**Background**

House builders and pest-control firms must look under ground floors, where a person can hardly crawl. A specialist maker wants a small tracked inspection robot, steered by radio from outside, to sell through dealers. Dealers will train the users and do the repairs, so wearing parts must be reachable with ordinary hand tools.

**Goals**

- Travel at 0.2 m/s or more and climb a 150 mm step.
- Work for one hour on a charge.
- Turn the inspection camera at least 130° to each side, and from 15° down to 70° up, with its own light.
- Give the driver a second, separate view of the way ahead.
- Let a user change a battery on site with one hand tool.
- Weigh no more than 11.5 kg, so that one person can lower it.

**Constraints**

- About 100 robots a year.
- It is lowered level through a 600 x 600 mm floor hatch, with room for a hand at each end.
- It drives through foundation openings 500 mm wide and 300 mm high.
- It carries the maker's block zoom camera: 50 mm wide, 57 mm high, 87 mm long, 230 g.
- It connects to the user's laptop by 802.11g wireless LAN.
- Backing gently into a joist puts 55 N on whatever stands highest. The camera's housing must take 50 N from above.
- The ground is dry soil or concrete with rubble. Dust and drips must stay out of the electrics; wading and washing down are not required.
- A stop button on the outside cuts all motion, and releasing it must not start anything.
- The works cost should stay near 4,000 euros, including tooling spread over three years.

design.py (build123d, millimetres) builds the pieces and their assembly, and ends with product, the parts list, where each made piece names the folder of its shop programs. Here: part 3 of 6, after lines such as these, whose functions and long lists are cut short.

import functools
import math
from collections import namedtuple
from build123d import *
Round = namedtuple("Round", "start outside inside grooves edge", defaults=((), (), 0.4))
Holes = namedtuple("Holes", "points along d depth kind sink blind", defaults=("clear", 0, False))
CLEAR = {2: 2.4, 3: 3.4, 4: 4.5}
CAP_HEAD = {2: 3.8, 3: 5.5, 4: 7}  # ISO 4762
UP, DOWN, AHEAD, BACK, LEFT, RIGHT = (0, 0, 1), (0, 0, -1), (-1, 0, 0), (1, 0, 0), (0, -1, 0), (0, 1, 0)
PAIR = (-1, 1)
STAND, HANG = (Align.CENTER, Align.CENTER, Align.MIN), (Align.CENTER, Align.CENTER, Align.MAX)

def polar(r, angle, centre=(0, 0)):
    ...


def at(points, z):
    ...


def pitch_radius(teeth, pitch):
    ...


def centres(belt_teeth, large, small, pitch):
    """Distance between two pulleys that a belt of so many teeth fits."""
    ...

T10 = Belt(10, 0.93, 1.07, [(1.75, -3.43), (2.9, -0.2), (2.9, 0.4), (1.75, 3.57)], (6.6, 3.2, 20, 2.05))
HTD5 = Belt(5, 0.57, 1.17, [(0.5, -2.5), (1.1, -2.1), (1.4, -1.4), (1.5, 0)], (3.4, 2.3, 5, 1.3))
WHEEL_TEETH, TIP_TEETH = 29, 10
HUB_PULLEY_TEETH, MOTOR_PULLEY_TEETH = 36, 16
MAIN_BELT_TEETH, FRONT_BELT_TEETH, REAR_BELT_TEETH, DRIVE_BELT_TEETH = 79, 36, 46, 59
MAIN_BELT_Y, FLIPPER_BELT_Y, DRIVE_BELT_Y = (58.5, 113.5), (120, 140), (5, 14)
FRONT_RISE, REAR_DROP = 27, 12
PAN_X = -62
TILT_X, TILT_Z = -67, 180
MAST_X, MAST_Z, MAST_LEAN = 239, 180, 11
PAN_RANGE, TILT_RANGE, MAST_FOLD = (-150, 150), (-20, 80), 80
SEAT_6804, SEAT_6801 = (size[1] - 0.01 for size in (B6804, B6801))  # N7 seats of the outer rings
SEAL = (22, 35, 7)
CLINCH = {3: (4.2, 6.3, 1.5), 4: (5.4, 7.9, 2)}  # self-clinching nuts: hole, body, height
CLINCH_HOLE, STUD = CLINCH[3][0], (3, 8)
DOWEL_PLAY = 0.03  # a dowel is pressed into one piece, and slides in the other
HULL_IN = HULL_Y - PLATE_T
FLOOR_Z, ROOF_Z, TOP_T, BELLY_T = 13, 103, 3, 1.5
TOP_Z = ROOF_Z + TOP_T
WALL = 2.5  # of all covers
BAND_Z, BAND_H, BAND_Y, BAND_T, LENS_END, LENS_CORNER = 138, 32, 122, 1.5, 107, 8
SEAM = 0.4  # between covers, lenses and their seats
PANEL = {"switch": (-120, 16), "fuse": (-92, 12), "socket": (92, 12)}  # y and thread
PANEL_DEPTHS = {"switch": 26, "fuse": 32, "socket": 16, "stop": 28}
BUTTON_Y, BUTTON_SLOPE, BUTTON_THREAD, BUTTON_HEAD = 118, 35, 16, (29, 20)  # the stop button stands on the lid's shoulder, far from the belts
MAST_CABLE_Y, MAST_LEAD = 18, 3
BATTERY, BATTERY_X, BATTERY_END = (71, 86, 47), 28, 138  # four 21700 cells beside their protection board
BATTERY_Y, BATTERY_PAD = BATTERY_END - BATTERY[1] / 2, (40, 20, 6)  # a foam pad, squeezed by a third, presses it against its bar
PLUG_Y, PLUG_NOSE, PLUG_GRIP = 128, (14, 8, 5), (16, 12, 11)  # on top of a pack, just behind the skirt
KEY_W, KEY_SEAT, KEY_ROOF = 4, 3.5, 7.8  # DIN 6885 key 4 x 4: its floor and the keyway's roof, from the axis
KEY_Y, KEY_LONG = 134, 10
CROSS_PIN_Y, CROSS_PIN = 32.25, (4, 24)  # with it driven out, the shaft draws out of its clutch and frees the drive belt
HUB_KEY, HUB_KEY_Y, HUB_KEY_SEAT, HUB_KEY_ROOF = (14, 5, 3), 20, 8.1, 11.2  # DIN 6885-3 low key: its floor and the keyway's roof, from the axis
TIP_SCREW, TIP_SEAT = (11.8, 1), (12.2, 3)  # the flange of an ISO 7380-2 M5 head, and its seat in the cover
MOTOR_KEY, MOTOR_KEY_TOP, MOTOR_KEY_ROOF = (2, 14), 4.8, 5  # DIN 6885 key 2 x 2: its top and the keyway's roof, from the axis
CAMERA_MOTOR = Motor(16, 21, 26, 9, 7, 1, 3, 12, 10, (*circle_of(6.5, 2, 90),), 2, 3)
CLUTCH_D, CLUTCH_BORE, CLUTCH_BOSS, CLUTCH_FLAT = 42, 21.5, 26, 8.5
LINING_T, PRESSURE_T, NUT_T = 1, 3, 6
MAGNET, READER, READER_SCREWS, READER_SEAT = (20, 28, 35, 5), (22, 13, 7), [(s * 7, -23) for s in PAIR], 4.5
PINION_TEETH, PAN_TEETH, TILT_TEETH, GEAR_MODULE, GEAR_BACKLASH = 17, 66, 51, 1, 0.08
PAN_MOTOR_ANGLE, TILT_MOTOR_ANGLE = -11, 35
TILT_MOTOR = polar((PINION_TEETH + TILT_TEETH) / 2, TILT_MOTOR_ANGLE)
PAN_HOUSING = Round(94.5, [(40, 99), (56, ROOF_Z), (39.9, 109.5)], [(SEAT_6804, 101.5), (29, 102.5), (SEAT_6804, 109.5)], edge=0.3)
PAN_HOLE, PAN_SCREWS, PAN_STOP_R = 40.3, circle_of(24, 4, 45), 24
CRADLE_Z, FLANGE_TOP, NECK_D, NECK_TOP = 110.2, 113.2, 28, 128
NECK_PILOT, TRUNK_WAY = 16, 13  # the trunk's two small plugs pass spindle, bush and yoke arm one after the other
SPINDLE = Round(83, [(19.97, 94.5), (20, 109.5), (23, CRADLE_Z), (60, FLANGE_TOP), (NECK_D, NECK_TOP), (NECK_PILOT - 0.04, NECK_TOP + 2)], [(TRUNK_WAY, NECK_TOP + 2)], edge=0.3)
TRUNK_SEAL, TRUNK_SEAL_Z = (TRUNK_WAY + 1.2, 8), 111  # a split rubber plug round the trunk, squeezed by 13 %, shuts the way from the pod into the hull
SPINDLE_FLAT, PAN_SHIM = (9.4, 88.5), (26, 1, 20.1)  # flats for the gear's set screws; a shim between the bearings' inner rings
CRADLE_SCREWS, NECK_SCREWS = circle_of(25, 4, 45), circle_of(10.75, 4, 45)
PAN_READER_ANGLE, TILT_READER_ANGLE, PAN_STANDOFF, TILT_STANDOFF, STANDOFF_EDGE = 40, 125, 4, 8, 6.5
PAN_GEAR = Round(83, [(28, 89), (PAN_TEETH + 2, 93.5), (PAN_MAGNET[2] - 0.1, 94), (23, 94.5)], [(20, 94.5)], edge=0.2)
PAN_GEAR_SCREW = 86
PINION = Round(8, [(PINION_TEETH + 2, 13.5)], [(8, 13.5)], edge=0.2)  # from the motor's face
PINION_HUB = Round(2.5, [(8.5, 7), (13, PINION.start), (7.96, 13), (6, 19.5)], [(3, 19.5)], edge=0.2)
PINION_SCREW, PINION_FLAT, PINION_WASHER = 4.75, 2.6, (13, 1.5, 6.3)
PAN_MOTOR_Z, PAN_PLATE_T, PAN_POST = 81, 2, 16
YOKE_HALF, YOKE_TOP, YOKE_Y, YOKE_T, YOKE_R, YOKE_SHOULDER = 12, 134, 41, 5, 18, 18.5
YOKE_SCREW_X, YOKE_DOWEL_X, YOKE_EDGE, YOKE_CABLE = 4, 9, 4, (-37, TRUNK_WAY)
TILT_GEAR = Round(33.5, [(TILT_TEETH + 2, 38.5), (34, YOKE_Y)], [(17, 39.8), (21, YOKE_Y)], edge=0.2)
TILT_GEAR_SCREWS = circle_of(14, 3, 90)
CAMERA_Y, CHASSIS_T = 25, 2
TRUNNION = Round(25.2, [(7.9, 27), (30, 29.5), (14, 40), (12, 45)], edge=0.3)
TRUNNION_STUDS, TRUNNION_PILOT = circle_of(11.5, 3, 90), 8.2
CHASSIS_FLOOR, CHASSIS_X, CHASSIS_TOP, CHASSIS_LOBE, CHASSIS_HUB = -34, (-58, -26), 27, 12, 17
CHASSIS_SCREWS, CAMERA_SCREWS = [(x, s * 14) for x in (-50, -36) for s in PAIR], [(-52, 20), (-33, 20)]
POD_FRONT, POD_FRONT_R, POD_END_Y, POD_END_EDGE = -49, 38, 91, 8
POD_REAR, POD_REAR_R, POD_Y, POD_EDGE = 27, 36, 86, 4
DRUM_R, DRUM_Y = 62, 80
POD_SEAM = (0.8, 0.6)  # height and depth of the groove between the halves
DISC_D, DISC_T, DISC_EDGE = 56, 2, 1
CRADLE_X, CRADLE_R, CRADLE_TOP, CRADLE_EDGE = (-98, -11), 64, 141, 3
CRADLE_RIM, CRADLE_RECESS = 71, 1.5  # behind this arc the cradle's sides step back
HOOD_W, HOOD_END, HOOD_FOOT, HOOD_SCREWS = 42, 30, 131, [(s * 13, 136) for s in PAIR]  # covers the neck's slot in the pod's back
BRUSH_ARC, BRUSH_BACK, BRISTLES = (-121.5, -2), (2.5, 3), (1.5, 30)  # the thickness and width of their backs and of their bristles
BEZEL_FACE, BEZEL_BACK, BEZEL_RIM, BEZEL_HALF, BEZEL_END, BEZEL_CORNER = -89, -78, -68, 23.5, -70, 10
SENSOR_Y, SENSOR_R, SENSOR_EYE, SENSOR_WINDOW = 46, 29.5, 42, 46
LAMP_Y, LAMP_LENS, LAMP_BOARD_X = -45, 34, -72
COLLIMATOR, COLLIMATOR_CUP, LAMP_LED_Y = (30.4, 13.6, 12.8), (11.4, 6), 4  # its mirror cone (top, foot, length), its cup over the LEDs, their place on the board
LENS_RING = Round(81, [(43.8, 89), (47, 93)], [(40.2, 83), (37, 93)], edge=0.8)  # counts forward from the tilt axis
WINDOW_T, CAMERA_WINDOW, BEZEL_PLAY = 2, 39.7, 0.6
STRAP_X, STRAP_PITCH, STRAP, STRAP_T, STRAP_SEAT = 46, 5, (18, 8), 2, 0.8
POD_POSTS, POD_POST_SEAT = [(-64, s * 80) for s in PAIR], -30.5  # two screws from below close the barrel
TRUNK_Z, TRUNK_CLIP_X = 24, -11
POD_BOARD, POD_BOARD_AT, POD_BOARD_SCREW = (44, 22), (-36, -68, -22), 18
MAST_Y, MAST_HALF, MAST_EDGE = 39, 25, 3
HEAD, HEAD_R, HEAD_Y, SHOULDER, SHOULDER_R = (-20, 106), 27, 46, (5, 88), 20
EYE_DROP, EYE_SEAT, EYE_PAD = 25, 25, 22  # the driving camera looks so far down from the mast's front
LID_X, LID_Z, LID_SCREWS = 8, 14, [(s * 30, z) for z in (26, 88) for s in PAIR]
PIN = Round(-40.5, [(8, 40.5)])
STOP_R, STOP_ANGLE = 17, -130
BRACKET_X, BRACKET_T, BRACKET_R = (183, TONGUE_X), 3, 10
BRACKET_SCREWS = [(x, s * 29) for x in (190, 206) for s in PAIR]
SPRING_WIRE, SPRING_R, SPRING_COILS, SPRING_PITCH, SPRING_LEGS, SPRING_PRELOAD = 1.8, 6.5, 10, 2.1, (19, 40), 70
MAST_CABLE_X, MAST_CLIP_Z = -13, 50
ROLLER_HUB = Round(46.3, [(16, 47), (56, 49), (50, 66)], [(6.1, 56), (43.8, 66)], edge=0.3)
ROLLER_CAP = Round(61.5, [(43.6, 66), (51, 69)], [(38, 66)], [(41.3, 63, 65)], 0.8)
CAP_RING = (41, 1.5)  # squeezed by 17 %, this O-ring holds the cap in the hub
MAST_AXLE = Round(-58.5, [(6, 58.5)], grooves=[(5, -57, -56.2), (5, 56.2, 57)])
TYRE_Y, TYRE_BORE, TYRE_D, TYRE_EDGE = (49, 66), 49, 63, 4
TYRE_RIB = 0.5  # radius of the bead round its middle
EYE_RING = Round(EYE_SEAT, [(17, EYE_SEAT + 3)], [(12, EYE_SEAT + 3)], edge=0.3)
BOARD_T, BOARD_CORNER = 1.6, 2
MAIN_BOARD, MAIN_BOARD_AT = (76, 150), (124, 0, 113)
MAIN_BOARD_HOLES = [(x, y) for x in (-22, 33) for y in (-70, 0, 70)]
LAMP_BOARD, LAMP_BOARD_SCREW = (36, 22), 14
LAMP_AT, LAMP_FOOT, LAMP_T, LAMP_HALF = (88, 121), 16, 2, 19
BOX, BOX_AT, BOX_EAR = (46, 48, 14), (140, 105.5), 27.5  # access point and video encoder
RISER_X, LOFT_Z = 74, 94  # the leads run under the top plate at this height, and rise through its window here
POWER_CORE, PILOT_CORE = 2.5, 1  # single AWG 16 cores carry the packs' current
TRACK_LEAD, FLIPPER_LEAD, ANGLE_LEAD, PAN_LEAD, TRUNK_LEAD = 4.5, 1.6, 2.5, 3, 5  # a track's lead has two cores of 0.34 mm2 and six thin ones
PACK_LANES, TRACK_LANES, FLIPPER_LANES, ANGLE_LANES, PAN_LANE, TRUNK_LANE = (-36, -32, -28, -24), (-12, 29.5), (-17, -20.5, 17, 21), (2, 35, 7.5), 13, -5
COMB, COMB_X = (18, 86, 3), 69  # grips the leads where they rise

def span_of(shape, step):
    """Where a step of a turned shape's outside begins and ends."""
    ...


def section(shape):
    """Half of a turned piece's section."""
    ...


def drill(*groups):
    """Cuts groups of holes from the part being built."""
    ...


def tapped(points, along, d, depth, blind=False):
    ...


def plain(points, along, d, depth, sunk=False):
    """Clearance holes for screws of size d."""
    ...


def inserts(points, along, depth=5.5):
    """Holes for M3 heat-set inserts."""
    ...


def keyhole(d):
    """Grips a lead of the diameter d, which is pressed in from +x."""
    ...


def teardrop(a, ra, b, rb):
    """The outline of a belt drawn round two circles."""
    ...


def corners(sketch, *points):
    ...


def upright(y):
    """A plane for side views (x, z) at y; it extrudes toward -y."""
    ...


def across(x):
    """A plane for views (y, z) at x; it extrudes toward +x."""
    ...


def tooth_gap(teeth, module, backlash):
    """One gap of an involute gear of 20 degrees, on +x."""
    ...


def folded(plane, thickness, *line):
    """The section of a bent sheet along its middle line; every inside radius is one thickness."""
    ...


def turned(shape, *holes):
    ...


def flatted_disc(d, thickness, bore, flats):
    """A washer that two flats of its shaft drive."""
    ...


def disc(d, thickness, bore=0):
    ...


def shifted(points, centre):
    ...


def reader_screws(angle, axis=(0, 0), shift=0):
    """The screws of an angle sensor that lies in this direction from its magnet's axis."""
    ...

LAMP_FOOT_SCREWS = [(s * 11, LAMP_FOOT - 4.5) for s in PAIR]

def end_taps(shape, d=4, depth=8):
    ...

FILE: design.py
def make_pressure_plate():
    return flatted_disc(CLUTCH_D, PRESSURE_T, CLUTCH_BORE, 2 * (CLUTCH_FLAT + 0.3))


# ---- Pan and tilt

PAN_HOUSING_HOLES = [tapped(at(PAN_SCREWS, ROOF_Z), DOWN, 3, 4), Holes([(-PAN_STOP_R, 0, ROOF_Z)], DOWN, 3, 4, "ream")]
SPINDLE_TAPS = [tapped(at(CRADLE_SCREWS, FLANGE_TOP), DOWN, 3, 3), tapped(at(NECK_SCREWS, NECK_TOP), DOWN, 3, 6, True)]
PAN_GEAR_HOLES = [tapped([(14, 0, PAN_GEAR_SCREW)], AHEAD, 3, 5), tapped([(0, 14, PAN_GEAR_SCREW)], LEFT, 3, 5), Holes([(PAN_STOP_R, 0, 94)], DOWN, 3, 5, "ream")]
PINION_TAP = tapped([(4.25, 0, PINION_SCREW)], AHEAD, 3, 3.4)
TILT_GEAR_TAPS = tapped(at(TILT_GEAR_SCREWS, YOKE_Y), DOWN, 3, YOKE_Y - TILT_GEAR.start)
TRUNNION_HOLES = plain(at(TRUNNION_STUDS, TRUNNION.outside[1][1]), DOWN, 3, TRUNNION.outside[1][1] - TRUNNION.outside[0][1])
YOKE_BASE_T = YOKE_TOP - NECK_TOP
YOKE_BASE_HOLES = [Holes([(0, 0, YOKE_BASE_T)], DOWN, NECK_PILOT, YOKE_BASE_T, "ream"), plain(at(NECK_SCREWS, YOKE_BASE_T), DOWN, 3, YOKE_BASE_T)]
YOKE_BASE_TAPS = [tapped([(t * YOKE_SCREW_X, s * YOKE_Y, YOKE_BASE_T / 2) for t in PAIR], (0, -s, 0), 3, 6, True) for s in PAIR]
YOKE_BASE_DOWELS = [Holes([(t * YOKE_DOWEL_X, s * YOKE_Y, YOKE_BASE_T / 2) for t in PAIR], (0, -s, 0), 3, 6, "ream", 0, True) for s in PAIR]
YOKE_FOOT = (PAN_X - TILT_X, NECK_TOP + YOKE_BASE_T / 2 - YOKE_EDGE - TILT_Z)
YOKE_SCREWS, YOKE_DOWELS = ([(YOKE_FOOT[0] + t * x, YOKE_FOOT[1] + YOKE_EDGE) for t in PAIR] for x in (YOKE_SCREW_X, YOKE_DOWEL_X))


def spur_gear(shape, step, teeth, *holes):
    z0, z1 = span_of(shape, step)
    with BuildPart() as gear:
        revolve(section(shape), Axis.Z)
        with BuildSketch(Plane.XY.offset(z0)):  # a tooth lies on +x
            with PolarLocations(0, teeth, 180 / teeth):
                add(tooth_gap(teeth, GEAR_MODULE, GEAR_BACKLASH))
        extrude(amount=z1 - z0, clean=False, mode=Mode.SUBTRACT)
        drill(*holes)
    return gear.part


def make_pan_housing():
    return turned(PAN_HOUSING, *PAN_HOUSING_HOLES)


def make_pan_spindle():
    with BuildPart() as spindle:
        revolve(section(SPINDLE), Axis.Z)
        with PolarLocations(SPINDLE_FLAT[0], 2, angular_range=180):
            Box(5, 20, SPINDLE_FLAT[1], align=(Align.MIN, Align.CENTER, Align.MIN), mode=Mode.SUBTRACT)
        drill(*SPINDLE_TAPS)
    return spindle.part


def make_pan_gear():
    return spur_gear(PAN_GEAR, 1, PAN_TEETH, *PAN_GEAR_HOLES)


def make_pinion():
    return spur_gear(PINION, 0, PINION_TEETH)


def make_pinion_hub():
    with BuildPart() as hub:
        revolve(section(PINION_HUB), Axis.Z)
        with Locations((0, 0, span_of(PINION_HUB, 3)[0])):  # flats that drive the washer
            with PolarLocations(PINION_FLAT, 2):
                Box(2, 8, 10, align=(Align.MIN, Align.CENTER, Align.MIN), mode=Mode.SUBTRACT)
        drill(PINION_TAP)
    return hub.part


def make_pinion_washer():
    return flatted_disc(*PINION_WASHER, 2 * (PINION_FLAT + 0.15))


def make_tilt_gear():
    return spur_gear(TILT_GEAR, 0, TILT_TEETH, TILT_GEAR_TAPS)


def make_trunnion():
    return turned(TRUNNION, TRUNNION_HOLES)


def make_pan_motor_plate():
    with BuildPart() as plate:
        with BuildSketch():
            SlotCenterToCenter(2 * PAN_POST, 14, 90)
            Circle(CAMERA_MOTOR.boss / 2 + 0.1, mode=Mode.SUBTRACT)
        extrude(amount=PAN_PLATE_T)
        drill(plain(at(CAMERA_MOTOR.screws, 0), UP, 2, PAN_PLATE_T), plain([(0, s * PAN_POST, 0) for s in PAIR], UP, 3, PAN_PLATE_T))
    return plate.part


def make_yoke_base():
    with BuildPart() as base:
        Box(2 * YOKE_HALF, 2 * YOKE_Y, YOKE_BASE_T, align=STAND)
        drill(*YOKE_BASE_HOLES, *YOKE_BASE_TAPS, *YOKE_BASE_DOWELS)
    return base.part


def yoke_arm_blank():
    x, z = YOKE_FOOT
    with BuildSketch() as sketch:
        Circle(YOKE_R)
        Polygon((x - YOKE_HALF, z), (x + YOKE_HALF, z), (x + YOKE_HALF, 0), (x - YOKE_HALF, 0), align=None)
        fillet(corners(sketch, (x - YOKE_HALF, -YOKE_R), (x + YOKE_HALF, -6)), 6)
        with Locations((x, YOKE_CABLE[0])):
            Circle(YOKE_CABLE[1] / 2, mode=Mode.SUBTRACT)
    return sketch.sketch


def yoke_arm_holes(s):
    """The bearing seat opens toward the camera: to -z on the left arm (s = -1), to +z on the right."""
    inner = YOKE_T * (s > 0)
    screws = plain(at(YOKE_SCREWS + TILT_GEAR_SCREWS * (s < 0), inner), (0, 0, -s), 3, YOKE_T)
    dowels = Holes(at(YOKE_DOWELS, inner), (0, 0, -s), 3 + DOWEL_PLAY, YOKE_T, "ream")
    return [Holes([(0, 0, inner)], (0, 0, -s), SEAT_6801, YOKE_T - 1), Holes([(0, 0, inner)], (0, 0, -s), YOKE_SHOULDER, YOKE_T), screws, dowels]


def yoke_arm(s):
    with BuildPart() as arm:
        extrude(yoke_arm_blank(), YOKE_T, UP)
        drill(*yoke_arm_holes(s))
    return arm.part


def make_left_yoke_arm():
    return yoke_arm(-1)


def make_right_yoke_arm():
    return yoke_arm(1)


TILT_MOTOR_SCREWS = shifted([polar(6.5, TILT_MOTOR_ANGLE + s * 90) for s in PAIR], TILT_MOTOR)


def chassis_wall(s):
    """A side wall of the camera frame above its bend; the left one (s = -1) carries the tilt motor, the right one the angle sensor."""
    foot = CHASSIS_FLOOR + 2 * CHASSIS_T
    with BuildSketch() as sketch:
        Polygon((CHASSIS_X[0], foot), (CHASSIS_X[1], foot), (CHASSIS_X[1], -CHASSIS_HUB), (0, -CHASSIS_HUB), (0, 0), TILT_MOTOR, (TILT_MOTOR[0], CHASSIS_TOP), (CHASSIS_X[0], CHASSIS_TOP), align=None)
        add(teardrop((0, 0), CHASSIS_HUB, TILT_MOTOR, CHASSIS_LOBE))
        fillet(corners(sketch, (CHASSIS_X[0], CHASSIS_TOP), (CHASSIS_X[1], -CHASSIS_HUB)), 4)
        Circle(TRUNNION_PILOT / 2, mode=Mode.SUBTRACT)
        with Locations(*TRUNNION_STUDS):
            Circle(STUD[0] / 2, mode=Mode.SUBTRACT)
        with Locations(*CAMERA_SCREWS):
            Circle(CLEAR[3] / 2, mode=Mode.SUBTRACT)
        with Locations(TILT_MOTOR):
            Circle(CAMERA_MOTOR.boss / 2 + 0.1 if s < 0 else CAMERA_MOTOR.d / 2 + 0.5, mode=Mode.SUBTRACT)
        if s < 0:
            with Locations(*TILT_MOTOR_SCREWS):
                Circle(CLEAR[2] / 2, mode=Mode.SUBTRACT)
        else:
            with Locations(*reader_screws(TILT_READER_ANGLE)):
                Circle(STANDOFF_EDGE)
                Circle(CLINCH_HOLE / 2, mode=Mode.SUBTRACT)
    return sketch.sketch


def make_camera_frame():
    side, floor, foot = CAMERA_Y + CHASSIS_T / 2, CHASSIS_FLOOR + CHASSIS_T / 2, CHASSIS_FLOOR + 2 * CHASSIS_T + 1
    with BuildPart() as frame:
        extrude(folded(across(CHASSIS_X[0]), CHASSIS_T, (-side, foot), (-side, floor), (side, floor), (side, foot)), CHASSIS_X[1] - CHASSIS_X[0], BACK)
        for s in PAIR:
            extrude(upright(s * CAMERA_Y) * chassis_wall(s), CHASSIS_T, (0, s, 0))
        drill(plain(at(CHASSIS_SCREWS, CHASSIS_FLOOR), UP, 3, CHASSIS_T))
    return frame.part


# ---- Pod

def pod_body(wall):
    """The pod, wall inside its skin: a barrel in front, a flat body behind it, and the drum that it tilts on."""
    front, rear = (POD_FRONT, 0), (POD_REAR, 0)
    with BuildSketch() as belly:
        add(teardrop((0, 0), DRUM_R - wall, front, POD_FRONT_R - 0.4 - wall))
        with Locations((0, -4)):
            Rectangle(300, 100, align=(Align.CENTER, Align.MAX), mode=Mode.INTERSECT)
    with BuildSketch() as barrel:
        with Locations(front):
            Circle(POD_FRONT_R - wall)
    lumps = []
    for outline, half, edge in ((barrel.sketch, POD_END_Y, POD_END_EDGE), (teardrop(front, POD_FRONT_R - 0.8 - wall, rear, POD_REAR_R - wall), POD_Y, POD_EDGE), (belly.sketch, DRUM_Y, 3)):
        with BuildPart() as lump:
            extrude(Plane.XZ * outline, half - wall, both=True)
            fillet([e for f in lump.faces().filter_by(Axis.Y) for e in f.edges() if abs(e.center().Z + 4) > 0.01], edge - wall)
        lumps.append(lump.part)
    with BuildPart() as body:
        add(lumps)
    return body.part


def bezel_outline(grow, x):
    with BuildSketch(across(x)) as sketch:
        with Locations((BEZEL_END - grow, 0)):
            RectangleRounded(SENSOR_Y - BEZEL_END + grow, 2 * (BEZEL_HALF + grow), BEZEL_CORNER + grow, align=(Align.MIN, Align.CENTER))
        with Locations((SENSOR_Y, 0)):
            Circle(SENSOR_R + grow)
    return sketch.sketch


POD_BOARD_SCREWS = [(POD_BOARD_AT[0] + s * POD_BOARD_SCREW, POD_BOARD_AT[1]) for s in PAIR]


def neck_slot():
    """The room that the pan spindle's neck sweeps in the drum; its ends are the tilt's hard stops."""
    near, far, half = 40, 80, NECK_D / 2
    ends = [(PAN_X - TILT_X - half, TILT_RANGE[0] - 2), (PAN_X - TILT_X + half, TILT_RANGE[1] + 2)]
    inner, outer = ([polar(math.hypot(x, r), math.degrees(math.atan2(-r, x)) + turn) for x, turn in ends] for r in (near, far))
    with BuildSketch(Plane.XZ) as sketch:
        Polygon(inner[0], outer[0], (far, -far - 20), outer[1], inner[1], align=None)
    return sketch.sketch


@functools.cache
def pod_shell():
    skin = pod_body(0)
    with BuildPart() as bosses:  # for the camera frame, with two ribs, for the pod board and for the barrel's screws
        with Locations(*at(CHASSIS_SCREWS, CHASSIS_FLOOR), *at(POD_BOARD_SCREWS, POD_BOARD_AT[2]), *at(POD_POSTS, POD_FRONT_R)):
            Cylinder(4.5, 2 * POD_FRONT_R, align=HANG)
        with Locations(*[(x, 0, CHASSIS_FLOOR - 1) for x, y in CHASSIS_SCREWS if y > 0]):
            Box(WALL, 2 * YOKE_Y + 20, 30, align=HANG)
        with Locations((BEZEL_RIM, (BEZEL_END + SENSOR_Y) / 2 - 5, 2 - BEZEL_HALF)):  # the step that the bezel is glued to
            Box(6, 80, 15, align=HANG)
        add(pod_body(1), mode=Mode.INTERSECT)
    with BuildPart() as shell:
        add(skin)
        add(pod_body(WALL), mode=Mode.SUBTRACT)
        add(bosses.part)
        extrude(bezel_outline(SEAM, BEZEL_RIM), 30, AHEAD, mode=Mode.SUBTRACT)
        extrude(neck_slot(), NECK_D / 2 + 1, both=True, mode=Mode.SUBTRACT)
        drill(inserts(at(CHASSIS_SCREWS, CHASSIS_FLOOR) + at(POD_BOARD_SCREWS, POD_BOARD_AT[2]), DOWN))
        drill(inserts(at(POD_POSTS, 0), UP), plain(at(POD_POSTS, 0), DOWN, 3, POD_FRONT_R), Holes(at(POD_POSTS, POD_POST_SEAT), DOWN, 6.4, 10))
        for s in PAIR:
            points = [(STRAP_X, s * POD_Y, t * STRAP_PITCH) for t in PAIR]
            drill(plain(points, (0, -s, 0), 2, 4), Holes(points, (0, -s, 0), 4.4, STRAP_SEAT))
    return shell.part


def make_pod_upper_shell():
    with BuildPart() as half:
        add(pod_shell())
        split(bisect_by=Plane.XY, keep=Keep.TOP)
        with BuildPart(mode=Mode.SUBTRACT):
            Box(3 * POD_END_Y, 3 * POD_END_Y, POD_SEAM[0], align=STAND)
            add(pod_body(POD_SEAM[1]), mode=Mode.SUBTRACT)
    return half.part


def make_pod_lower_shell():
    y, wall = POD_BOARD_AT[1], WALL - POD_Y
    with BuildPart() as half:
        add(pod_shell())
        split(bisect_by=Plane.XY, keep=Keep.BOTTOM)
        with BuildSketch(across(TRUNK_CLIP_X)):  # a clip takes the trunk's pull off its plug
            Polygon((wall - 1, -22), (y - 6, -10), (y + 6, TRUNK_Z - 5), (y + 6, TRUNK_Z + 5), (y - 6, TRUNK_Z + 5), (wall + 1, -1), (wall - 1, -1), align=None)
            with Locations(Location((y, TRUNK_Z), 90)):
                add(keyhole(TRUNK_LEAD), mode=Mode.SUBTRACT)
        extrude(amount=5)
    return half.part


STRAP_TAPS = tapped([(0, t * STRAP_PITCH, 0) for t in PAIR], UP, 2, STRAP_T)


def strap_blank():
    with BuildSketch() as sketch:
        RectangleRounded(STRAP[1], STRAP[0], 2)
    return sketch.sketch


def make_shell_strap():
    with BuildPart() as strap:
        extrude(strap_blank(), STRAP_T, UP)
        drill(STRAP_TAPS)
    return strap.part


def make_bezel():
    with BuildPart() as bezel:
        extrude(bezel_outline(0, BEZEL_FACE), BEZEL_RIM - BEZEL_FACE, BACK)
        chamfer(bezel.faces().sort_by(Axis.X)[0].edges(), 1.2)
        extrude(bezel_outline(-2, BEZEL_BACK), 20, BACK, mode=Mode.SUBTRACT)
        drill(Holes([(BEZEL_FACE, SENSOR_Y, 0)], BACK, SENSOR_EYE, 20, sink=SENSOR_EYE + 4), Holes([(BEZEL_BACK, SENSOR_Y, 0)], AHEAD, SENSOR_WINDOW + BEZEL_PLAY, WINDOW_T))
        drill(Holes([(BEZEL_FACE, 0, 0)], BACK, LENS_RING.outside[0][0] + BEZEL_PLAY, 8), Holes([(BEZEL_FACE, 0, 0)], BACK, 37, 12))
        drill(Holes([(BEZEL_FACE, LAMP_Y, 0)], BACK, LAMP_LENS + BEZEL_PLAY, 3), Holes([(BEZEL_FACE, LAMP_Y, 0)], BACK, COLLIMATOR[0] + BEZEL_PLAY, 12))
    return bezel.part


def make_lens_ring():
    return turned(LENS_RING)


def make_camera_window():
    return disc(CAMERA_WINDOW, WINDOW_T)


def make_sensor_window():
    return disc(SENSOR_WINDOW, WINDOW_T)


def make_pod_disc():
    with BuildPart() as part:
        Cylinder(DISC_D / 2, DISC_T, align=STAND)
        fillet(part.faces().sort_by(Axis.Z)[-1].edges(), DISC_EDGE)
    return part.part


CRADLE_SEAT = 116


def make_cradle():
    front, rear = CRADLE_X
    chin = math.degrees(math.acos((DRUM_R - POD_FRONT_R) / -POD_FRONT)) - TILT_RANGE[0]
    with BuildPart() as cradle:
        with BuildSketch(Plane.XY.offset(CRADLE_Z)):
            with Locations(((front + rear) / 2, 0)):
                RectangleRounded(rear - front, 2 * DRUM_Y, CRADLE_EDGE)
        extrude(amount=CRADLE_TOP - CRADLE_Z)
        with BuildSketch(Plane.XZ):  # the hollow for the drum, opened in front for the pod's chin
            with Locations((TILT_X, TILT_Z)):
                Circle(CRADLE_R)
                with Locations(Location((0, 0), chin - 90)):
                    Rectangle(60, CRADLE_R, align=Align.MAX)
        extrude(amount=DRUM_Y + 1, both=True, mode=Mode.SUBTRACT)
        with BuildSketch(Plane.XZ):  # cored out under the rear lip
            Polygon((rear - WALL, CRADLE_Z), (rear - WALL, HOOD_FOOT), (rear - 15, CRADLE_Z + 8), (rear - 15, CRADLE_Z), align=None)
        extrude(amount=DRUM_Y - WALL - CRADLE_RECESS, both=True, mode=Mode.SUBTRACT)
        for s in PAIR:
            with BuildSketch(upright(s * DRUM_Y)):
                with Locations((TILT_X, TILT_Z)):
                    Rectangle(80, 80, align=(Align.MIN, Align.MAX))
                    Circle(CRADLE_RIM, mode=Mode.SUBTRACT)
            extrude(amount=s * CRADLE_RECESS, mode=Mode.SUBTRACT)
        screws = shifted(CRADLE_SCREWS, (PAN_X, 0))
        drill(Holes([(PAN_X, 0, CRADLE_Z)], UP, 68.6, FLANGE_TOP - CRADLE_Z), Holes([(PAN_X, 0, CRADLE_Z)], UP, 28.6, 20))
        drill(plain(at(screws, FLANGE_TOP), UP, 3, 20), Holes(at(screws, CRADLE_SEAT), UP, 6.6, 20), inserts([(rear, *p) for p in HOOD_SCREWS], AHEAD))
    return cradle.part

def make_pod_hood():
    rear, axis = CRADLE_X[1], (TILT_X, TILT_Z)
    with BuildPart() as hood:
        with BuildSketch(Plane.XZ):
            with Locations(axis):
                Circle(CRADLE_R + WALL)
            Polygon(axis, (TILT_X, CRADLE_TOP), (rear + 20, CRADLE_TOP), polar(100, HOOD_END, axis), align=None, mode=Mode.INTERSECT)
            Polygon((rear, HOOD_FOOT), (rear + WALL, HOOD_FOOT), (rear + WALL, CRADLE_TOP + 10), (rear - 4, CRADLE_TOP + 10), (rear - 4, CRADLE_TOP), (rear, CRADLE_TOP), align=None)
            with Locations(axis):
                Circle(CRADLE_R, mode=Mode.SUBTRACT)
        extrude(amount=HOOD_W / 2, both=True)
        drill(plain([(rear, *p) for p in HOOD_SCREWS], BACK, 3, WALL))
    return hood.part


# ---- Mast; its z runs up the mast

def mast_body(wall):
    half = MAST_HALF - wall
    with BuildSketch() as side:
        Circle(half)
        Polygon((-half, 0), (half, 0), (half, SHOULDER[1]), SHOULDER, HEAD, (-half, HEAD[1]), align=None)
        add(teardrop(HEAD, HEAD_R - 0.5 - wall, SHOULDER, SHOULDER_R - wall))
    with BuildPart() as head:
        with Locations((HEAD[0], 0, HEAD[1])):
            Cylinder(HEAD_R - wall, 2 * (HEAD_Y - wall), rotation=(90, 0, 0))
        if not wall:
            chamfer(head.edges().filter_by(GeomType.CIRCLE), 0.8)
    with BuildPart() as body:
        extrude(Plane.XZ * side.sketch, MAST_Y - wall, both=True)
        if not wall:
            fillet([e for f in body.faces().filter_by(Axis.Y) for e in f.edges()], MAST_EDGE)
        add(head.part)
    return body.part


EYE = Plane((HEAD[0], 0, HEAD[1]), x_dir=RIGHT, z_dir=(-math.cos(math.radians(EYE_DROP)), 0, -math.sin(math.radians(EYE_DROP))))
STOP = polar(STOP_R, STOP_ANGLE + MAST_LEAN)  # the fixed stop pin, as the upright mast sees it
LID_SEAT = LID_X + 8
MAST_BORES = [Holes([(x, s * y, z)], (0, -s, 0), d, 8, "ream") for (x, z), y, d in (((0, 0), MAST_Y, 10), (HEAD, HEAD_Y, 6.1)) for s in PAIR]  # for the bushes and the axle


def lid_room():
    with BuildSketch(Plane.XZ) as sketch:
        with Locations((LID_X, LID_Z)):
            Rectangle(40, 140, align=Align.MIN)
    return sketch.sketch


@functools.cache
def mast_hollow():
    with BuildPart() as shell:
        add(mast_body(0))
        add(mast_body(WALL), mode=Mode.SUBTRACT)
        with Locations(*[(LID_X + 4, y + math.copysign(1.5, y), z) for y, z in LID_SCREWS]):  # bosses for the lid's screws
            Box(22.6, 12, 9)
    return shell.part


def make_mast_shell():
    with BuildPart() as shell:
        add(mast_hollow())
        extrude(lid_room(), HEAD_Y + 1, both=True, mode=Mode.SUBTRACT)
        with Locations(EYE.offset(EYE_PAD)):  # seat of the driving camera
            Box(20, 20, 2.6, align=STAND)
        with Locations(EYE.offset(EYE_SEAT)):
            Cylinder(8.7, 5, align=STAND, mode=Mode.SUBTRACT)
            Cylinder(6.15, 10, mode=Mode.SUBTRACT)
        for s in PAIR:  # bosses for the hinge's bushes and the rollers' axle
            with Locations(Location((0, s * (MAST_Y - 1), 0), (s * 90, 0, 0))):
                Cylinder(8, 6, align=STAND)
            with Locations(Location((HEAD[0], s * (HEAD_Y - 1), HEAD[1]), (s * 90, 0, 0))):
                Cylinder(6, 6, align=STAND)
        with BuildSketch(Plane.XY.offset(MAST_CLIP_Z)):  # a clip for the camera's lead
            with Locations((1 - MAST_HALF, MAST_CABLE_Y - 4)):
                Rectangle(MAST_HALF + MAST_CABLE_X + 3, MAST_Y - MAST_CABLE_Y + 3, align=Align.MIN)
            with Locations((MAST_CABLE_X, MAST_CABLE_Y)):
                add(keyhole(MAST_LEAD), mode=Mode.SUBTRACT)
        extrude(amount=4)
        drill(*MAST_BORES)
        with BuildSketch(Plane.XZ):
            SlotArc(Edge.make_circle(STOP_R, start_angle=STOP_ANGLE + MAST_LEAN + 0.9, end_angle=STOP_ANGLE + MAST_LEAN + MAST_FOLD - 0.9), 8.6)
        extrude(amount=HEAD_Y + 1, both=True, mode=Mode.SUBTRACT)
        with BuildSketch(upright(MAST_CABLE_Y)):  # cable slot
            Polygon((0, 0), polar(50, -165), (0, -60), polar(50, -55), align=None)
            Circle(15, mode=Mode.SUBTRACT)
        extrude(amount=3, both=True, mode=Mode.SUBTRACT)
        drill(inserts([(LID_X, y, z) for y, z in LID_SCREWS], AHEAD))
    return shell.part


def make_mast_lid():
    with BuildPart() as lid:
        add(mast_hollow())
        extrude(lid_room(), HEAD_Y + 1, both=True, mode=Mode.INTERSECT)
        drill(plain([(LID_X, y, z) for y, z in LID_SCREWS], BACK, 3, 20), Holes([(LID_SEAT, y, z) for y, z in LID_SCREWS], BACK, 6.4, 20))
    return lid.part


MAST_PINS = [(MAST_X, MAST_Z), polar(STOP_R, STOP_ANGLE, (MAST_X, MAST_Z))]


def bracket_cheek():
    """A cheek of the mast bracket above its bend."""
    foot, hinge = TOP_Z + 2 * BRACKET_T, MAST_PINS[0]
    with BuildSketch() as sketch:
        with BuildLine():
            feet = [(x, foot + 3) for x in BRACKET_X]
            tops = [polar(BRACKET_R, math.degrees(math.atan2(p[1] - hinge[1], p[0] - hinge[0]) + s * math.acos(BRACKET_R / math.dist(p, hinge))), hinge) for p, s in zip(feet, PAIR)]
            Polyline(tops[0], feet[0], (BRACKET_X[0], foot), (BRACKET_X[1], foot), feet[1], tops[1])
            ThreePointArc(tops[1], polar(BRACKET_R, 60, hinge), tops[0])
        make_face()
        with Locations(*MAST_PINS):
            Circle(CLEAR[4] / 2, mode=Mode.SUBTRACT)
    return sketch.sketch


def make_mast_bracket():
    inner = PIN.outside[0][1]
    side, floor, foot = inner + BRACKET_T / 2, TOP_Z + BRACKET_T / 2, TOP_Z + 2 * BRACKET_T + 1
    with BuildPart() as bracket:
        extrude(folded(across(BRACKET_X[0]), BRACKET_T, (-side, foot), (-side, floor), (side, floor), (side, foot)), BRACKET_X[1] - BRACKET_X[0], BACK)
        for s in PAIR:
            extrude(upright(s * inner) * bracket_cheek(), BRACKET_T, (0, s, 0))
        drill(plain(at(BRACKET_SCREWS, TOP_Z), UP, 4, BRACKET_T))
    return bracket.part


def make_hinge_pin():
    return turned(PIN, *end_taps(PIN))


# The spring winds about z. Its first leg lies behind the stop pin, its second on the mast's front wall.
SPRING_START = math.degrees(math.atan2(STOP[1], STOP[0]) - math.acos((SPRING_R + SPRING_WIRE / 2 + 4) / STOP_R)) + 360
SPRING_END = 180 + min((a / 10 for a in range(450)), key=lambda a: abs(SPRING_R * math.cos(math.radians(a)) + SPRING_LEGS[1] * math.sin(math.radians(a)) + SPRING_WIRE / 2 - MAST_HALF + WALL))
SPRING_SWEEP = 360 * SPRING_COILS + SPRING_START - SPRING_END
SPRING_LONG = SPRING_PITCH * SPRING_SWEEP / 360
SPRING_ROOTS = [(*polar(SPRING_R, SPRING_START), SPRING_LONG / 2), (*polar(SPRING_R, SPRING_END), -SPRING_LONG / 2)]
SPRING_TIPS = [(*polar(length, angle, root), root[2]) for length, angle, root in zip(SPRING_LEGS, (SPRING_START + 90, SPRING_END - 90), SPRING_ROOTS)]


def make_mast_spring():
    with BuildPart() as spring:
        Cylinder(SPRING_R + SPRING_WIRE / 2, SPRING_LONG + SPRING_WIRE + 0.3)
        Cylinder(SPRING_R - SPRING_WIRE / 2, SPRING_LONG + 5, mode=Mode.SUBTRACT)
        for root, tip in zip(SPRING_ROOTS, SPRING_TIPS):
            with Locations(Plane(root, z_dir=Vector(tip) - Vector(root))):
                Cylinder(SPRING_WIRE / 2 - 0.01, math.dist(root, tip), align=STAND)
    return spring.part


def make_mast_axle():
    return turned(MAST_AXLE)


def make_roller_hub():
    return turned(ROLLER_HUB)


def make_roller_cap():
    return turned(ROLLER_CAP)


def make_cap_ring():
    with BuildPart() as ring:
        Torus(sum(CAP_RING) / 2, CAP_RING[1] / 2)
    return ring.part


def make_tyre():
    with BuildPart() as tyre:
        with BuildSketch(Plane.XZ) as profile:
            with Locations((TYRE_BORE / 2, TYRE_Y[0])):
                Rectangle((TYRE_D - TYRE_BORE) / 2, TYRE_Y[1] - TYRE_Y[0], align=Align.MIN)
            fillet(profile.vertices().group_by(Axis.X)[-1], TYRE_EDGE)
            with Locations((TYRE_D / 2, sum(TYRE_Y) / 2)):
                Circle(TYRE_RIB)
        revolve(axis=Axis.Z)
    return tyre.part


def make_camera_ring():
    return turned(EYE_RING)


# ---- Boards and lamp brackets

def board(size, holes):
    with BuildPart() as part:
        with BuildSketch():
            RectangleRounded(*size, BOARD_CORNER)
            with Locations(*holes):
                Circle(1.6, mode=Mode.SUBTRACT)
        extrude(amount=BOARD_T)
    return part.part


def make_main_board():
    return board(MAIN_BOARD, MAIN_BOARD_HOLES)


def make_pod_board():
    return board(POD_BOARD, [(s * POD_BOARD_SCREW, 0) for s in PAIR])


def make_lamp_board():
    return board(LAMP_BOARD, LAMP_HOLES)


LAMP_HIGH = BAND_Z - TOP_Z
LAMP_HOLES = [(s * LAMP_BOARD_SCREW, 0) for s in PAIR]


def make_lamp_bracket():
    with BuildPart() as bracket:
        extrude(folded(across(0), LAMP_T, (LAMP_FOOT, LAMP_T / 2), (LAMP_T / 2, LAMP_T / 2), (LAMP_T / 2, LAMP_HIGH + LAMP_BOARD[1] / 2)), LAMP_HALF, both=True)
        drill(plain(at(LAMP_FOOT_SCREWS, 0), UP, 3, LAMP_T), Holes([(x, 0, LAMP_HIGH) for x, _ in LAMP_HOLES], RIGHT, CLINCH_HOLE, LAMP_T))
    return bracket.part


POD_LAMP_FACE, POD_LAMP_WALL, POD_LAMP_Y = LAMP_BOARD_X + BOARD_T, -CAMERA_Y - CHASSIS_T, LAMP_Y - LAMP_LED_Y
POD_LAMP_END = POD_LAMP_Y - LAMP_BOARD[1] / 2


def pod_lamp_foot():
    """The leg of the pod lamp's bracket that lies on the camera frame, and leads the lamp's heat into it."""
    start, end = POD_LAMP_FACE + 2 * LAMP_T, CHASSIS_X[1] - 2
    with BuildSketch() as sketch:
        Polygon((start, -LAMP_HALF), (end, -LAMP_HALF), (end, CHASSIS_TOP - 2), (CHASSIS_X[0], CHASSIS_TOP - 2), (CHASSIS_X[0], LAMP_HALF), (start, LAMP_HALF), align=None)
        fillet(sketch.vertices().filter_by(lambda v: v.X > start + 1), 2)
        with Locations(*CAMERA_SCREWS):
            Circle(CLEAR[3] / 2, mode=Mode.SUBTRACT)
    return sketch.sketch


def make_pod_lamp_bracket():
    x, y = POD_LAMP_FACE + LAMP_T / 2, POD_LAMP_WALL - LAMP_T / 2
    with BuildPart() as bracket:
        extrude(folded(Plane.XY, LAMP_T, (x, POD_LAMP_END), (x, y), (x + 2 * LAMP_T, y)), LAMP_HALF, both=True)
        extrude(upright(POD_LAMP_WALL) * pod_lamp_foot(), LAMP_T, LEFT)
        drill(Holes([(POD_LAMP_FACE, POD_LAMP_Y, z) for z, _ in LAMP_HOLES], BACK, CLINCH_HOLE, LAMP_T))
    return bracket.part


def make_cable_comb():
    leads = ((PACK_LANES, POWER_CORE), (TRACK_LANES, TRACK_LEAD), (FLIPPER_LANES, FLIPPER_LEAD), (ANGLE_LANES, ANGLE_LEAD), ([PAN_LANE], PAN_LEAD), ([TRUNK_LANE], TRUNK_LEAD))
    with BuildPart() as comb:
        with BuildSketch():
            with Locations((COMB_X, 0)):
                RectangleRounded(*COMB[:2], 2, align=(Align.MIN, Align.CENTER))
            for lanes, d in leads:
                with Locations(*[Location((RISER_X, lane), 180) for lane in lanes]):
                    add(keyhole(d), mode=Mode.SUBTRACT)
        extrude(amount=COMB[2])
    return comb.part


# ---- Bought parts

def belt_station(belt, large, small, c, s):
    """Place and heading on a belt's pitch line, s along it from where its upper run leaves the large pulley."""
    r1, r2 = pitch_radius(large, belt.pitch), pitch_radius(small, belt.pitch)
    a = math.asin((r1 - r2) / c)
    run, wrap = c * math.cos(a), r2 * (math.pi - 2 * a)
    s %= 2 * run + wrap + r1 * (math.pi + 2 * a)
    if s < run:
        x, r, turn, on = 0, r1, a, s
    elif s < run + wrap:
        x, r, turn, on = c, r2, a + (s - run) / r2, 0
    elif s < 2 * run + wrap:
        x, r, turn, on = c, r2, math.pi - a, s - run - wrap
    else:
        x, r, turn, on = 0, r1, math.pi - a + (s - 2 * run - wrap) / r1, 0
    return Location(polar(on, -math.degrees(turn), polar(r, 90 - math.degrees(turn), (x, 0))), -math.degrees(turn))


def belt_phase(belt, large, small, c, heading):
    """For a belt that runs out at heading from a pulley with a gap on top: where its first tooth lies, and how the small pulley is turned."""
    r1, r2 = pitch_radius(large, belt.pitch), pitch_radius(small, belt.pitch)
    a = math.asin((r1 - r2) / c)
    start = (math.radians(heading) - a) * r1
    return start, -math.degrees(a + (start - c * math.cos(a)) % belt.pitch / r2)


def timing_belt(belt, teeth, large, small, span, heading):
    c, (r1, r2) = centres(teeth, large, small, belt.pitch), (pitch_radius(n, belt.pitch) for n in (large, small))
    start = belt_phase(belt, large, small, c, heading)[0]
    with BuildPart() as part:
        with BuildSketch(Plane.XY.offset((span[0] - span[1]) / 2)):
            add(teardrop((0, 0), r1 + belt.back, (c, 0), r2 + belt.back))
            add(teardrop((0, 0), r1 - belt.land, (c, 0), r2 - belt.land), mode=Mode.SUBTRACT)
            with Locations(*[belt_station(belt, large, small, c, start + k * belt.pitch) for k in range(teeth)]):
                Polygon(*belt.tooth, *[(-u, h) for u, h in belt.tooth[::-1]], align=None)
        extrude(amount=span[1] - span[0], clean=False)
    return part.part


def make_main_belt():
    return timing_belt(T10, MAIN_BELT_TEETH, WHEEL_TEETH, WHEEL_TEETH, MAIN_BELT_Y, 0)


def make_front_belt():
    return timing_belt(T10, FRONT_BELT_TEETH, WHEEL_TEETH, TIP_TEETH, FLIPPER_BELT_Y, FRONT_RISE)


def make_rear_belt():
    return timing_belt(T10, REAR_BELT_TEETH, WHEEL_TEETH, TIP_TEETH, FLIPPER_BELT_Y, -REAR_DROP)


def make_drive_belt():
    return timing_belt(HTD5, DRIVE_BELT_TEETH, HUB_PULLEY_TEETH, MOTOR_PULLEY_TEETH, DRIVE_BELT_Y, 0)


@functools.cache
def screw(name):
    """A screw by its standard's name, such as "ISO7380 M3x8": the head bears on z = 0."""
    kind, size = name.split()
    d, length = (float(v) for v in size[1:].split("x"))
    r, tip = d / 2, 0.12 * d
    top = {"ISO7380": 0.55 * d, "ISO4762": d, "ISO7045": 0.8 * d}.get(kind, 0)
    with BuildPart() as part:
        with BuildSketch(Plane.XZ):
            with BuildLine():
                neck = (r, -0.62 * d * (kind == "ISO10642"))
                Polyline((0, top), (0, -length), (r - tip, -length), (r, tip - length), neck)
                if kind in ("ISO7380", "ISO7045"):
                    rim = (0.95 * d if kind == "ISO7380" else d, 0.08 * d if kind == "ISO7380" else 0.35 * d)
                    Polyline(neck, (rim[0], 0), rim)
                    RadiusArc(rim, (0.4 * d, top), -0.9 * d)
                    Line((0.4 * d, top), (0, top))
                elif kind == "ISO4762":
                    Polyline(neck, (CAP_HEAD[d] / 2, 0), (CAP_HEAD[d] / 2, top), (0, top))
                else:
                    Polyline(neck, *[(1.12 * d, 0)] * (kind == "ISO10642"), (0, 0))
            make_face()
        revolve(axis=Axis.Z)
        with BuildSketch(Plane.XY.offset(top)):
            RegularPolygon({"ISO4762": 0.4, "ISO4026": 0.25}.get(kind, 0.32) * d, 6, major_radius=False)
        extrude(amount=-0.35 * d, mode=Mode.SUBTRACT)
    return part.part


def inner_ring(size):
    return disc(size[3], size[2], size[0])


def outer_ring(size):
    """The outer ring, with the seals that reach to the inner one."""
    bore, outside, width, shoulder, race = size
    return turned(Round(0, [(outside, width)], [(race, 0.3), (shoulder + 0.1, width - 0.3), (race, width)], edge=0.001))


def thrust_washer(size):
    """The fixed washer of a thrust ball bearing."""
    bore, outside, height = size
    return disc(outside, 0.28 * height, bore + 0.2)


def thrust_race(size):
    """Its balls in their cage, and the washer that turns."""
    bore, outside, height = size
    return turned(Round(0.28 * height, [(outside - 0.8, 0.72 * height), (outside - 0.2, height)], [(bore + 0.8, 0.72 * height), (bore, height)], edge=0.05))


def insert(length=4):
    """A heat-set insert M3, from z = 0 down."""
    return turned(Round(-length, [(4, 0)], [(3, 0)], edge=0.1))


def clinch_nut(d=3):
    """Its body lies on z = 0, its shank in the sheet below."""
    hole, body, height = CLINCH[d]
    return turned(Round(-0.9, [(hole, 0), (body, height)], [(d, height)], edge=0.05))


def dowel(d, length):
    return turned(Round(0, [(d, length)], edge=0.3))


def make_shaft_seal():
    r, outer, w = SEAL[0] / 2, SEAL[1] / 2, SEAL[2]
    with BuildPart() as seal:
        with BuildSketch(Plane.XZ):
            Polygon((outer, 0), (outer, w), (r + 1.5, w), (r, 0.3 * w), (r + 1.5, 0.4), (r + 2.5, 0.4), (r + 2.5, w - 2), (outer - 1.6, w - 2), (outer - 1.6, 0), align=None)
        revolve(axis=Axis.Z)
    return seal.part


def circlip(groove, thickness, lug, back, hole, wide, gap):
    """A DIN 471 circlip as it sits in its groove."""
    inner, across_hole = groove / 2, (gap + wide) / 2
    down = math.sqrt((inner + lug - hole) ** 2 - across_hole ** 2)
    with BuildPart() as ring:
        with BuildSketch() as flat:
            with Locations((0, 0.2 * back)):
                Circle(inner + 0.8 * back)
            with Locations(*[(s * across_hole, -0.6 * inner) for s in PAIR]):
                Rectangle(wide, inner + lug, align=(Align.CENTER, Align.MAX))
            Circle(inner + lug, mode=Mode.INTERSECT)
            Circle(inner, mode=Mode.SUBTRACT)
            Rectangle(gap, inner + 2 * lug, align=(Align.CENTER, Align.MAX), mode=Mode.SUBTRACT)
            fillet(flat.vertices(), 0.15 * back)
            with Locations(*[(s * across_hole, -down) for s in PAIR]):
                Circle(hole / 2, mode=Mode.SUBTRACT)
        extrude(amount=thickness)
    return ring.part


def bore_circlip(groove, thickness, lug, back, hole, gap):
    """A DIN 472 circlip as it sits in its groove."""
    outer = groove / 2
    reach = outer - lug + hole
    turn = math.degrees(math.asin((gap / 2 + hole) / reach))
    with BuildPart() as ring:
        with BuildSketch():
            Circle(outer)
            with Locations((0, -0.2 * back)):
                Circle(outer - 0.8 * back, mode=Mode.SUBTRACT)
            with Locations(*[polar(reach, s * turn - 90) for s in PAIR]):
                Circle(hole)
                Circle(hole / 2, mode=Mode.SUBTRACT)
            Circle(outer, mode=Mode.INTERSECT)
            Rectangle(gap + 0.4, groove, align=(Align.CENTER, Align.MAX), mode=Mode.SUBTRACT)
        extrude(amount=thickness)
    return ring.part


def make_tip_screw():
    with BuildPart() as flanged:
        add(screw("ISO7380 M5x10"))
        Cylinder(TIP_SCREW[0] / 2, TIP_SCREW[1], align=STAND)
    return flanged.part


def make_slot_brush():
    """A strip brush, curved about z to lie in the pod's drum."""
    r, (back, wide), (thick, long) = DRUM_R - WALL, BRUSH_BACK, BRISTLES
    with BuildPart() as brush:
        with BuildSketch(Plane.XZ):
            Polygon((r, 0), (r, long + wide), (r - back, long + wide), (r - back, long), (r - thick, long), (r - thick, 0), align=None)
        revolve(axis=Axis.Z, revolution_arc=BRUSH_ARC[1] - BRUSH_ARC[0])
    return brush.part


def make_trunk_seal():
    d, length = TRUNK_SEAL
    with BuildPart() as seal:
        revolve(section(Round(0, [(d, length)], [(TRUNK_LEAD, length)])), Axis.Z)
        Box(d, 0.1, length, align=(Align.MIN, Align.CENTER, Align.MIN), mode=Mode.SUBTRACT)
    return seal.part


def make_e_clip():
    with BuildPart() as clip:
        with BuildSketch():
            Circle(5.5)
            Circle(MAST_AXLE.grooves[0][0] / 2, mode=Mode.SUBTRACT)
            Rectangle(11, 4.1, align=(Align.MAX, Align.CENTER), mode=Mode.SUBTRACT)
        extrude(amount=0.7)
    return clip.part


def flanged_bush(bore, outside, length, flange):
    """Its flange, 1 thick, lies on z = 0; the sleeve points to -z."""
    return turned(Round(1 - length, [(outside, 0), (flange, 1)], [(bore, 1)], edge=0.1))


def make_arm_key():
    with BuildPart() as key:
        Box(KEY_LONG, KEY_W, KEY_W, align=STAND)
        chamfer(key.edges(), 0.2)
    return key.part


def make_hub_key():
    with BuildPart() as key:
        with BuildSketch():
            SlotOverall(*HUB_KEY[:2])
        extrude(amount=HUB_KEY[2])
    return key.part


def make_cross_pin():
    d, length = CROSS_PIN
    with BuildPart() as pin:
        Cylinder(d / 2, length, align=HANG)
        chamfer(pin.edges().filter_by(GeomType.CIRCLE), 0.75, 0.4)
        Cylinder(d / 2 - 0.8, length, align=HANG, mode=Mode.SUBTRACT)
        with Locations((0, -d / 2, 0)):
            Box(0.48, d, length, align=HANG, mode=Mode.SUBTRACT)
    return pin.part


def make_pan_motor_post():
    with BuildPart() as post:
        Cylinder(3.245, 20, align=STAND)
        chamfer(post.edges().filter_by(GeomType.CIRCLE), 0.44)
        with BuildSketch():
            RegularPolygon(2.75, 6, major_radius=False, rotation=30)
            Circle(1.5, mode=Mode.SUBTRACT)
        extrude(amount=20, mode=Mode.INTERSECT)
    return post.part


def hexagon(flats, height, bore):
    with BuildPart() as part:
        with BuildSketch():
            RegularPolygon(flats / 2, 6, major_radius=False)
            Circle(bore / 2, mode=Mode.SUBTRACT)
        extrude(amount=height)
    return part.part


def make_clutch_nut():
    with BuildPart() as nut:
        revolve(section(Round(0, [(32, NUT_T - 1), (26, NUT_T)], [(20, NUT_T)])), Axis.Z)
        with PolarLocations(16, 4):
            Box(4, 4, 20, mode=Mode.SUBTRACT)
    return nut.part


def disc_spring(size, height):
    outside, inside, t = size
    with BuildPart() as spring:
        with BuildSketch(Plane.XZ):
            Polygon((outside / 2, 0), (outside / 2, t), (inside / 2, height), (inside / 2, height - t), align=None)
        revolve(axis=Axis.Z)
    return spring.part


def gear_motor(m):
    """Gearhead, motor, encoder and brake behind the face at z = 0."""
    end = -m.gearhead - m.can
    steps = [(m.d * 0.9, end)] * (m.encoder > 0) + [(m.d - 0.2, -m.gearhead), (m.d, 0), (m.boss, m.boss_h)]
    with BuildPart() as motor:
        revolve(section(Round(end - m.encoder - m.brake, steps, edge=0.3)), Axis.Z)
        drill(Holes(at(m.screws, 0), DOWN, m.thread, m.deep), Holes([(0, 0, m.boss_h)], DOWN, m.shaft + 0.1, m.boss_h + m.deep))
        if not m.encoder:
            with Locations(*[(s * m.d / 3, 0, end) for s in PAIR]):  # terminals
                Box(0.5, 3, 4, align=HANG)
    return motor.part


def motor_shaft(m):
    with BuildPart() as shaft:
        revolve(section(Round(-m.deep, [(m.shaft - 0.02, m.reach)], edge=0.3)), Axis.Z)
        if m.key:  # it is sold with its key in place
            with Locations((0, 0, m.reach - 1)):
                Box(MOTOR_KEY_TOP, *m.key, align=(Align.MIN, Align.CENTER, Align.MAX))
        else:
            with Locations((m.shaft * 3 / 8, 0, m.reach - m.flat)):
                Box(5, 10, 30, align=(Align.MIN, Align.CENTER, Align.MIN), mode=Mode.SUBTRACT)
    return shaft.part


def make_encoder_reader():
    with BuildPart() as reader:
        with BuildSketch(Plane.XY.offset(HULL_IN)):
            with Locations((0, READER_SCREWS[0][1] + 1)):
                RectangleRounded(*READER[:2], 1.5)
        extrude(amount=-READER[2])
        drill(plain(at(READER_SCREWS, HULL_IN), DOWN, 3, READER[2]), Holes(at(READER_SCREWS, HULL_IN - READER_SEAT), DOWN, 6, READER[2]))
    return reader.part


def make_battery():
    with BuildPart() as pack:
        Box(*BATTERY, align=STAND)
        fillet(pack.edges().filter_by(Axis.Y), 9)
        chamfer(pack.faces().sort_by(Axis.Y)[-1].edges(), 2.5)  # leads it into its guide
        with Locations((0, BATTERY_Y - PLUG_Y, BATTERY[2])):
            Box(*PLUG_NOSE, align=HANG, mode=Mode.SUBTRACT)
    return pack.part


def make_battery_plug():
    with BuildPart() as plug_body:
        Box(*PLUG_GRIP, align=STAND)
        fillet(plug_body.edges().filter_by(Axis.Z), 2)
        Box(*PLUG_NOSE, align=HANG)
    return plug_body.part


def make_zoom_camera():
    with BuildPart() as camera:
        with Locations((-28, 0, 0)):
            Box(72, 2 * CAMERA_Y, 57)
        chamfer(camera.edges().filter_by(Axis.Y), 2)
        with Locations(Location((-64, 0, 0), (0, -90, 0))):
            Cylinder(18, 15, align=STAND)
        with Locations((-79, 0, 0)):
            Cylinder(14, 2, rotation=(0, 90, 0), mode=Mode.SUBTRACT)
        for s in PAIR:
            drill(Holes([(x, s * CAMERA_Y, z) for x, z in CAMERA_SCREWS], (0, -s, 0), 3, 5))
    return camera.part


def make_distance_sensor():
    wall = CAMERA_Y + CHASSIS_T
    with BuildPart() as sensor:
        with Locations((-50, wall, 0)):
            Box(48, 2 * (SENSOR_Y - wall), 24, align=(Align.CENTER, Align.MIN, Align.CENTER))
        with Locations((-42.5, wall, 10)):  # its fixing ear
            Box(29, 2, 15, align=(Align.CENTER, Align.MIN, Align.MIN))
        drill(plain([(x, wall, z) for x, z in CAMERA_SCREWS], RIGHT, 3, 2))
        drill(Holes([(-74, SENSOR_Y + 7, 0)], BACK, 18, 1), Holes([(-74, SENSOR_Y - 10, 0)], BACK, 7, 1))
    return sensor.part


def make_driving_camera():
    with BuildPart() as camera:
        with Locations((0, 0, EYE_PAD)):
            Box(19, 19, 13, align=HANG)
            Cylinder(6, 6.5, align=STAND)
        with Locations((0, 0, EYE_PAD + 1.5)):
            Sphere(5.8)
    return camera.part


def make_condenser_lens():
    """A collimator: its cup stands over the LEDs, and its cone mirrors their side light forward."""
    (top, foot, length), (cup, deep) = COLLIMATOR, COLLIMATOR_CUP
    with BuildPart() as lens:
        with BuildSketch(Plane.XZ):
            with BuildLine():
                Polyline((0, 5), (0, deep - length), (cup / 2, deep - length), (cup / 2, -length), (foot / 2, -length))
                RadiusArc((foot / 2, -length), (top / 2, 0), -3 * length)
                Polyline((top / 2, 0), (LAMP_LENS / 2, 0), (LAMP_LENS / 2, 2.5))
                TangentArc((0, 5), (LAMP_LENS / 2, 2.5), tangent=(1, 0))
            make_face()
        revolve(axis=Axis.Z)
    return lens.part


def make_electronics_box():
    with BuildPart() as box:
        Box(*BOX, align=STAND)
        fillet(box.edges().filter_by(Axis.Z), 3)
        Box(12, 2 * BOX_EAR + 6.4, 2, align=STAND)
        drill(plain([(0, s * BOX_EAR, 0) for s in PAIR], UP, 3, 2))
    return box.part


def panel_part(name, knob):
    """A round part for a panel: its flange lies on z = 0, its threaded body points to -z."""
    thread, depth = PANEL[name][1], PANEL_DEPTHS[name]
    return turned(Round(-depth, [(thread - 2, -10), (thread, 0), (thread + 3, 2), (thread - 3, 2 + knob)]))


def make_stop_button():
    head, rise = BUTTON_HEAD
    with BuildPart() as button:
        revolve(section(Round(-PANEL_DEPTHS["stop"], [(BUTTON_THREAD - 2, -10), (BUTTON_THREAD, 0), (20, 4), (13, rise / 2)])), Axis.Z)
        with Locations((0, 0, rise)):
            Cylinder(head / 2, rise / 2, align=HANG)
        fillet(button.edges().group_by(Axis.Z)[-1], 7)
    return button.part


def make_pilot_lamp():
    with BuildPart() as led:
        revolve(section(Round(0, [(3.8, 1), (3, 3.7)], edge=0.05)), Axis.Z)
        with Locations((0, 0, 3.66)):
            Sphere(1.45)
        Box(3, 0.5, 4, align=HANG)
    return led.part


def grommet(hole, wall, *ways):
    """A split grommet, which is laid round its leads; ways are (diameter, place)."""
    with BuildPart() as part:
        revolve(section(Round(-1.5, [(hole + 3, 0), (hole, wall), (hole + 3, wall + 1.5)], edge=0.3)), Axis.Z)
        with BuildSketch(Plane.XY.offset(-1.5)):
            for d, (x, y) in ways:
                with Locations(Location((x, y), math.degrees(math.atan2(y, x)))):
                    Circle(d / 2)
                    Rectangle(hole, 0.1, align=(Align.MIN, Align.CENTER))
        extrude(amount=wall + 3, mode=Mode.SUBTRACT)
    return part.part
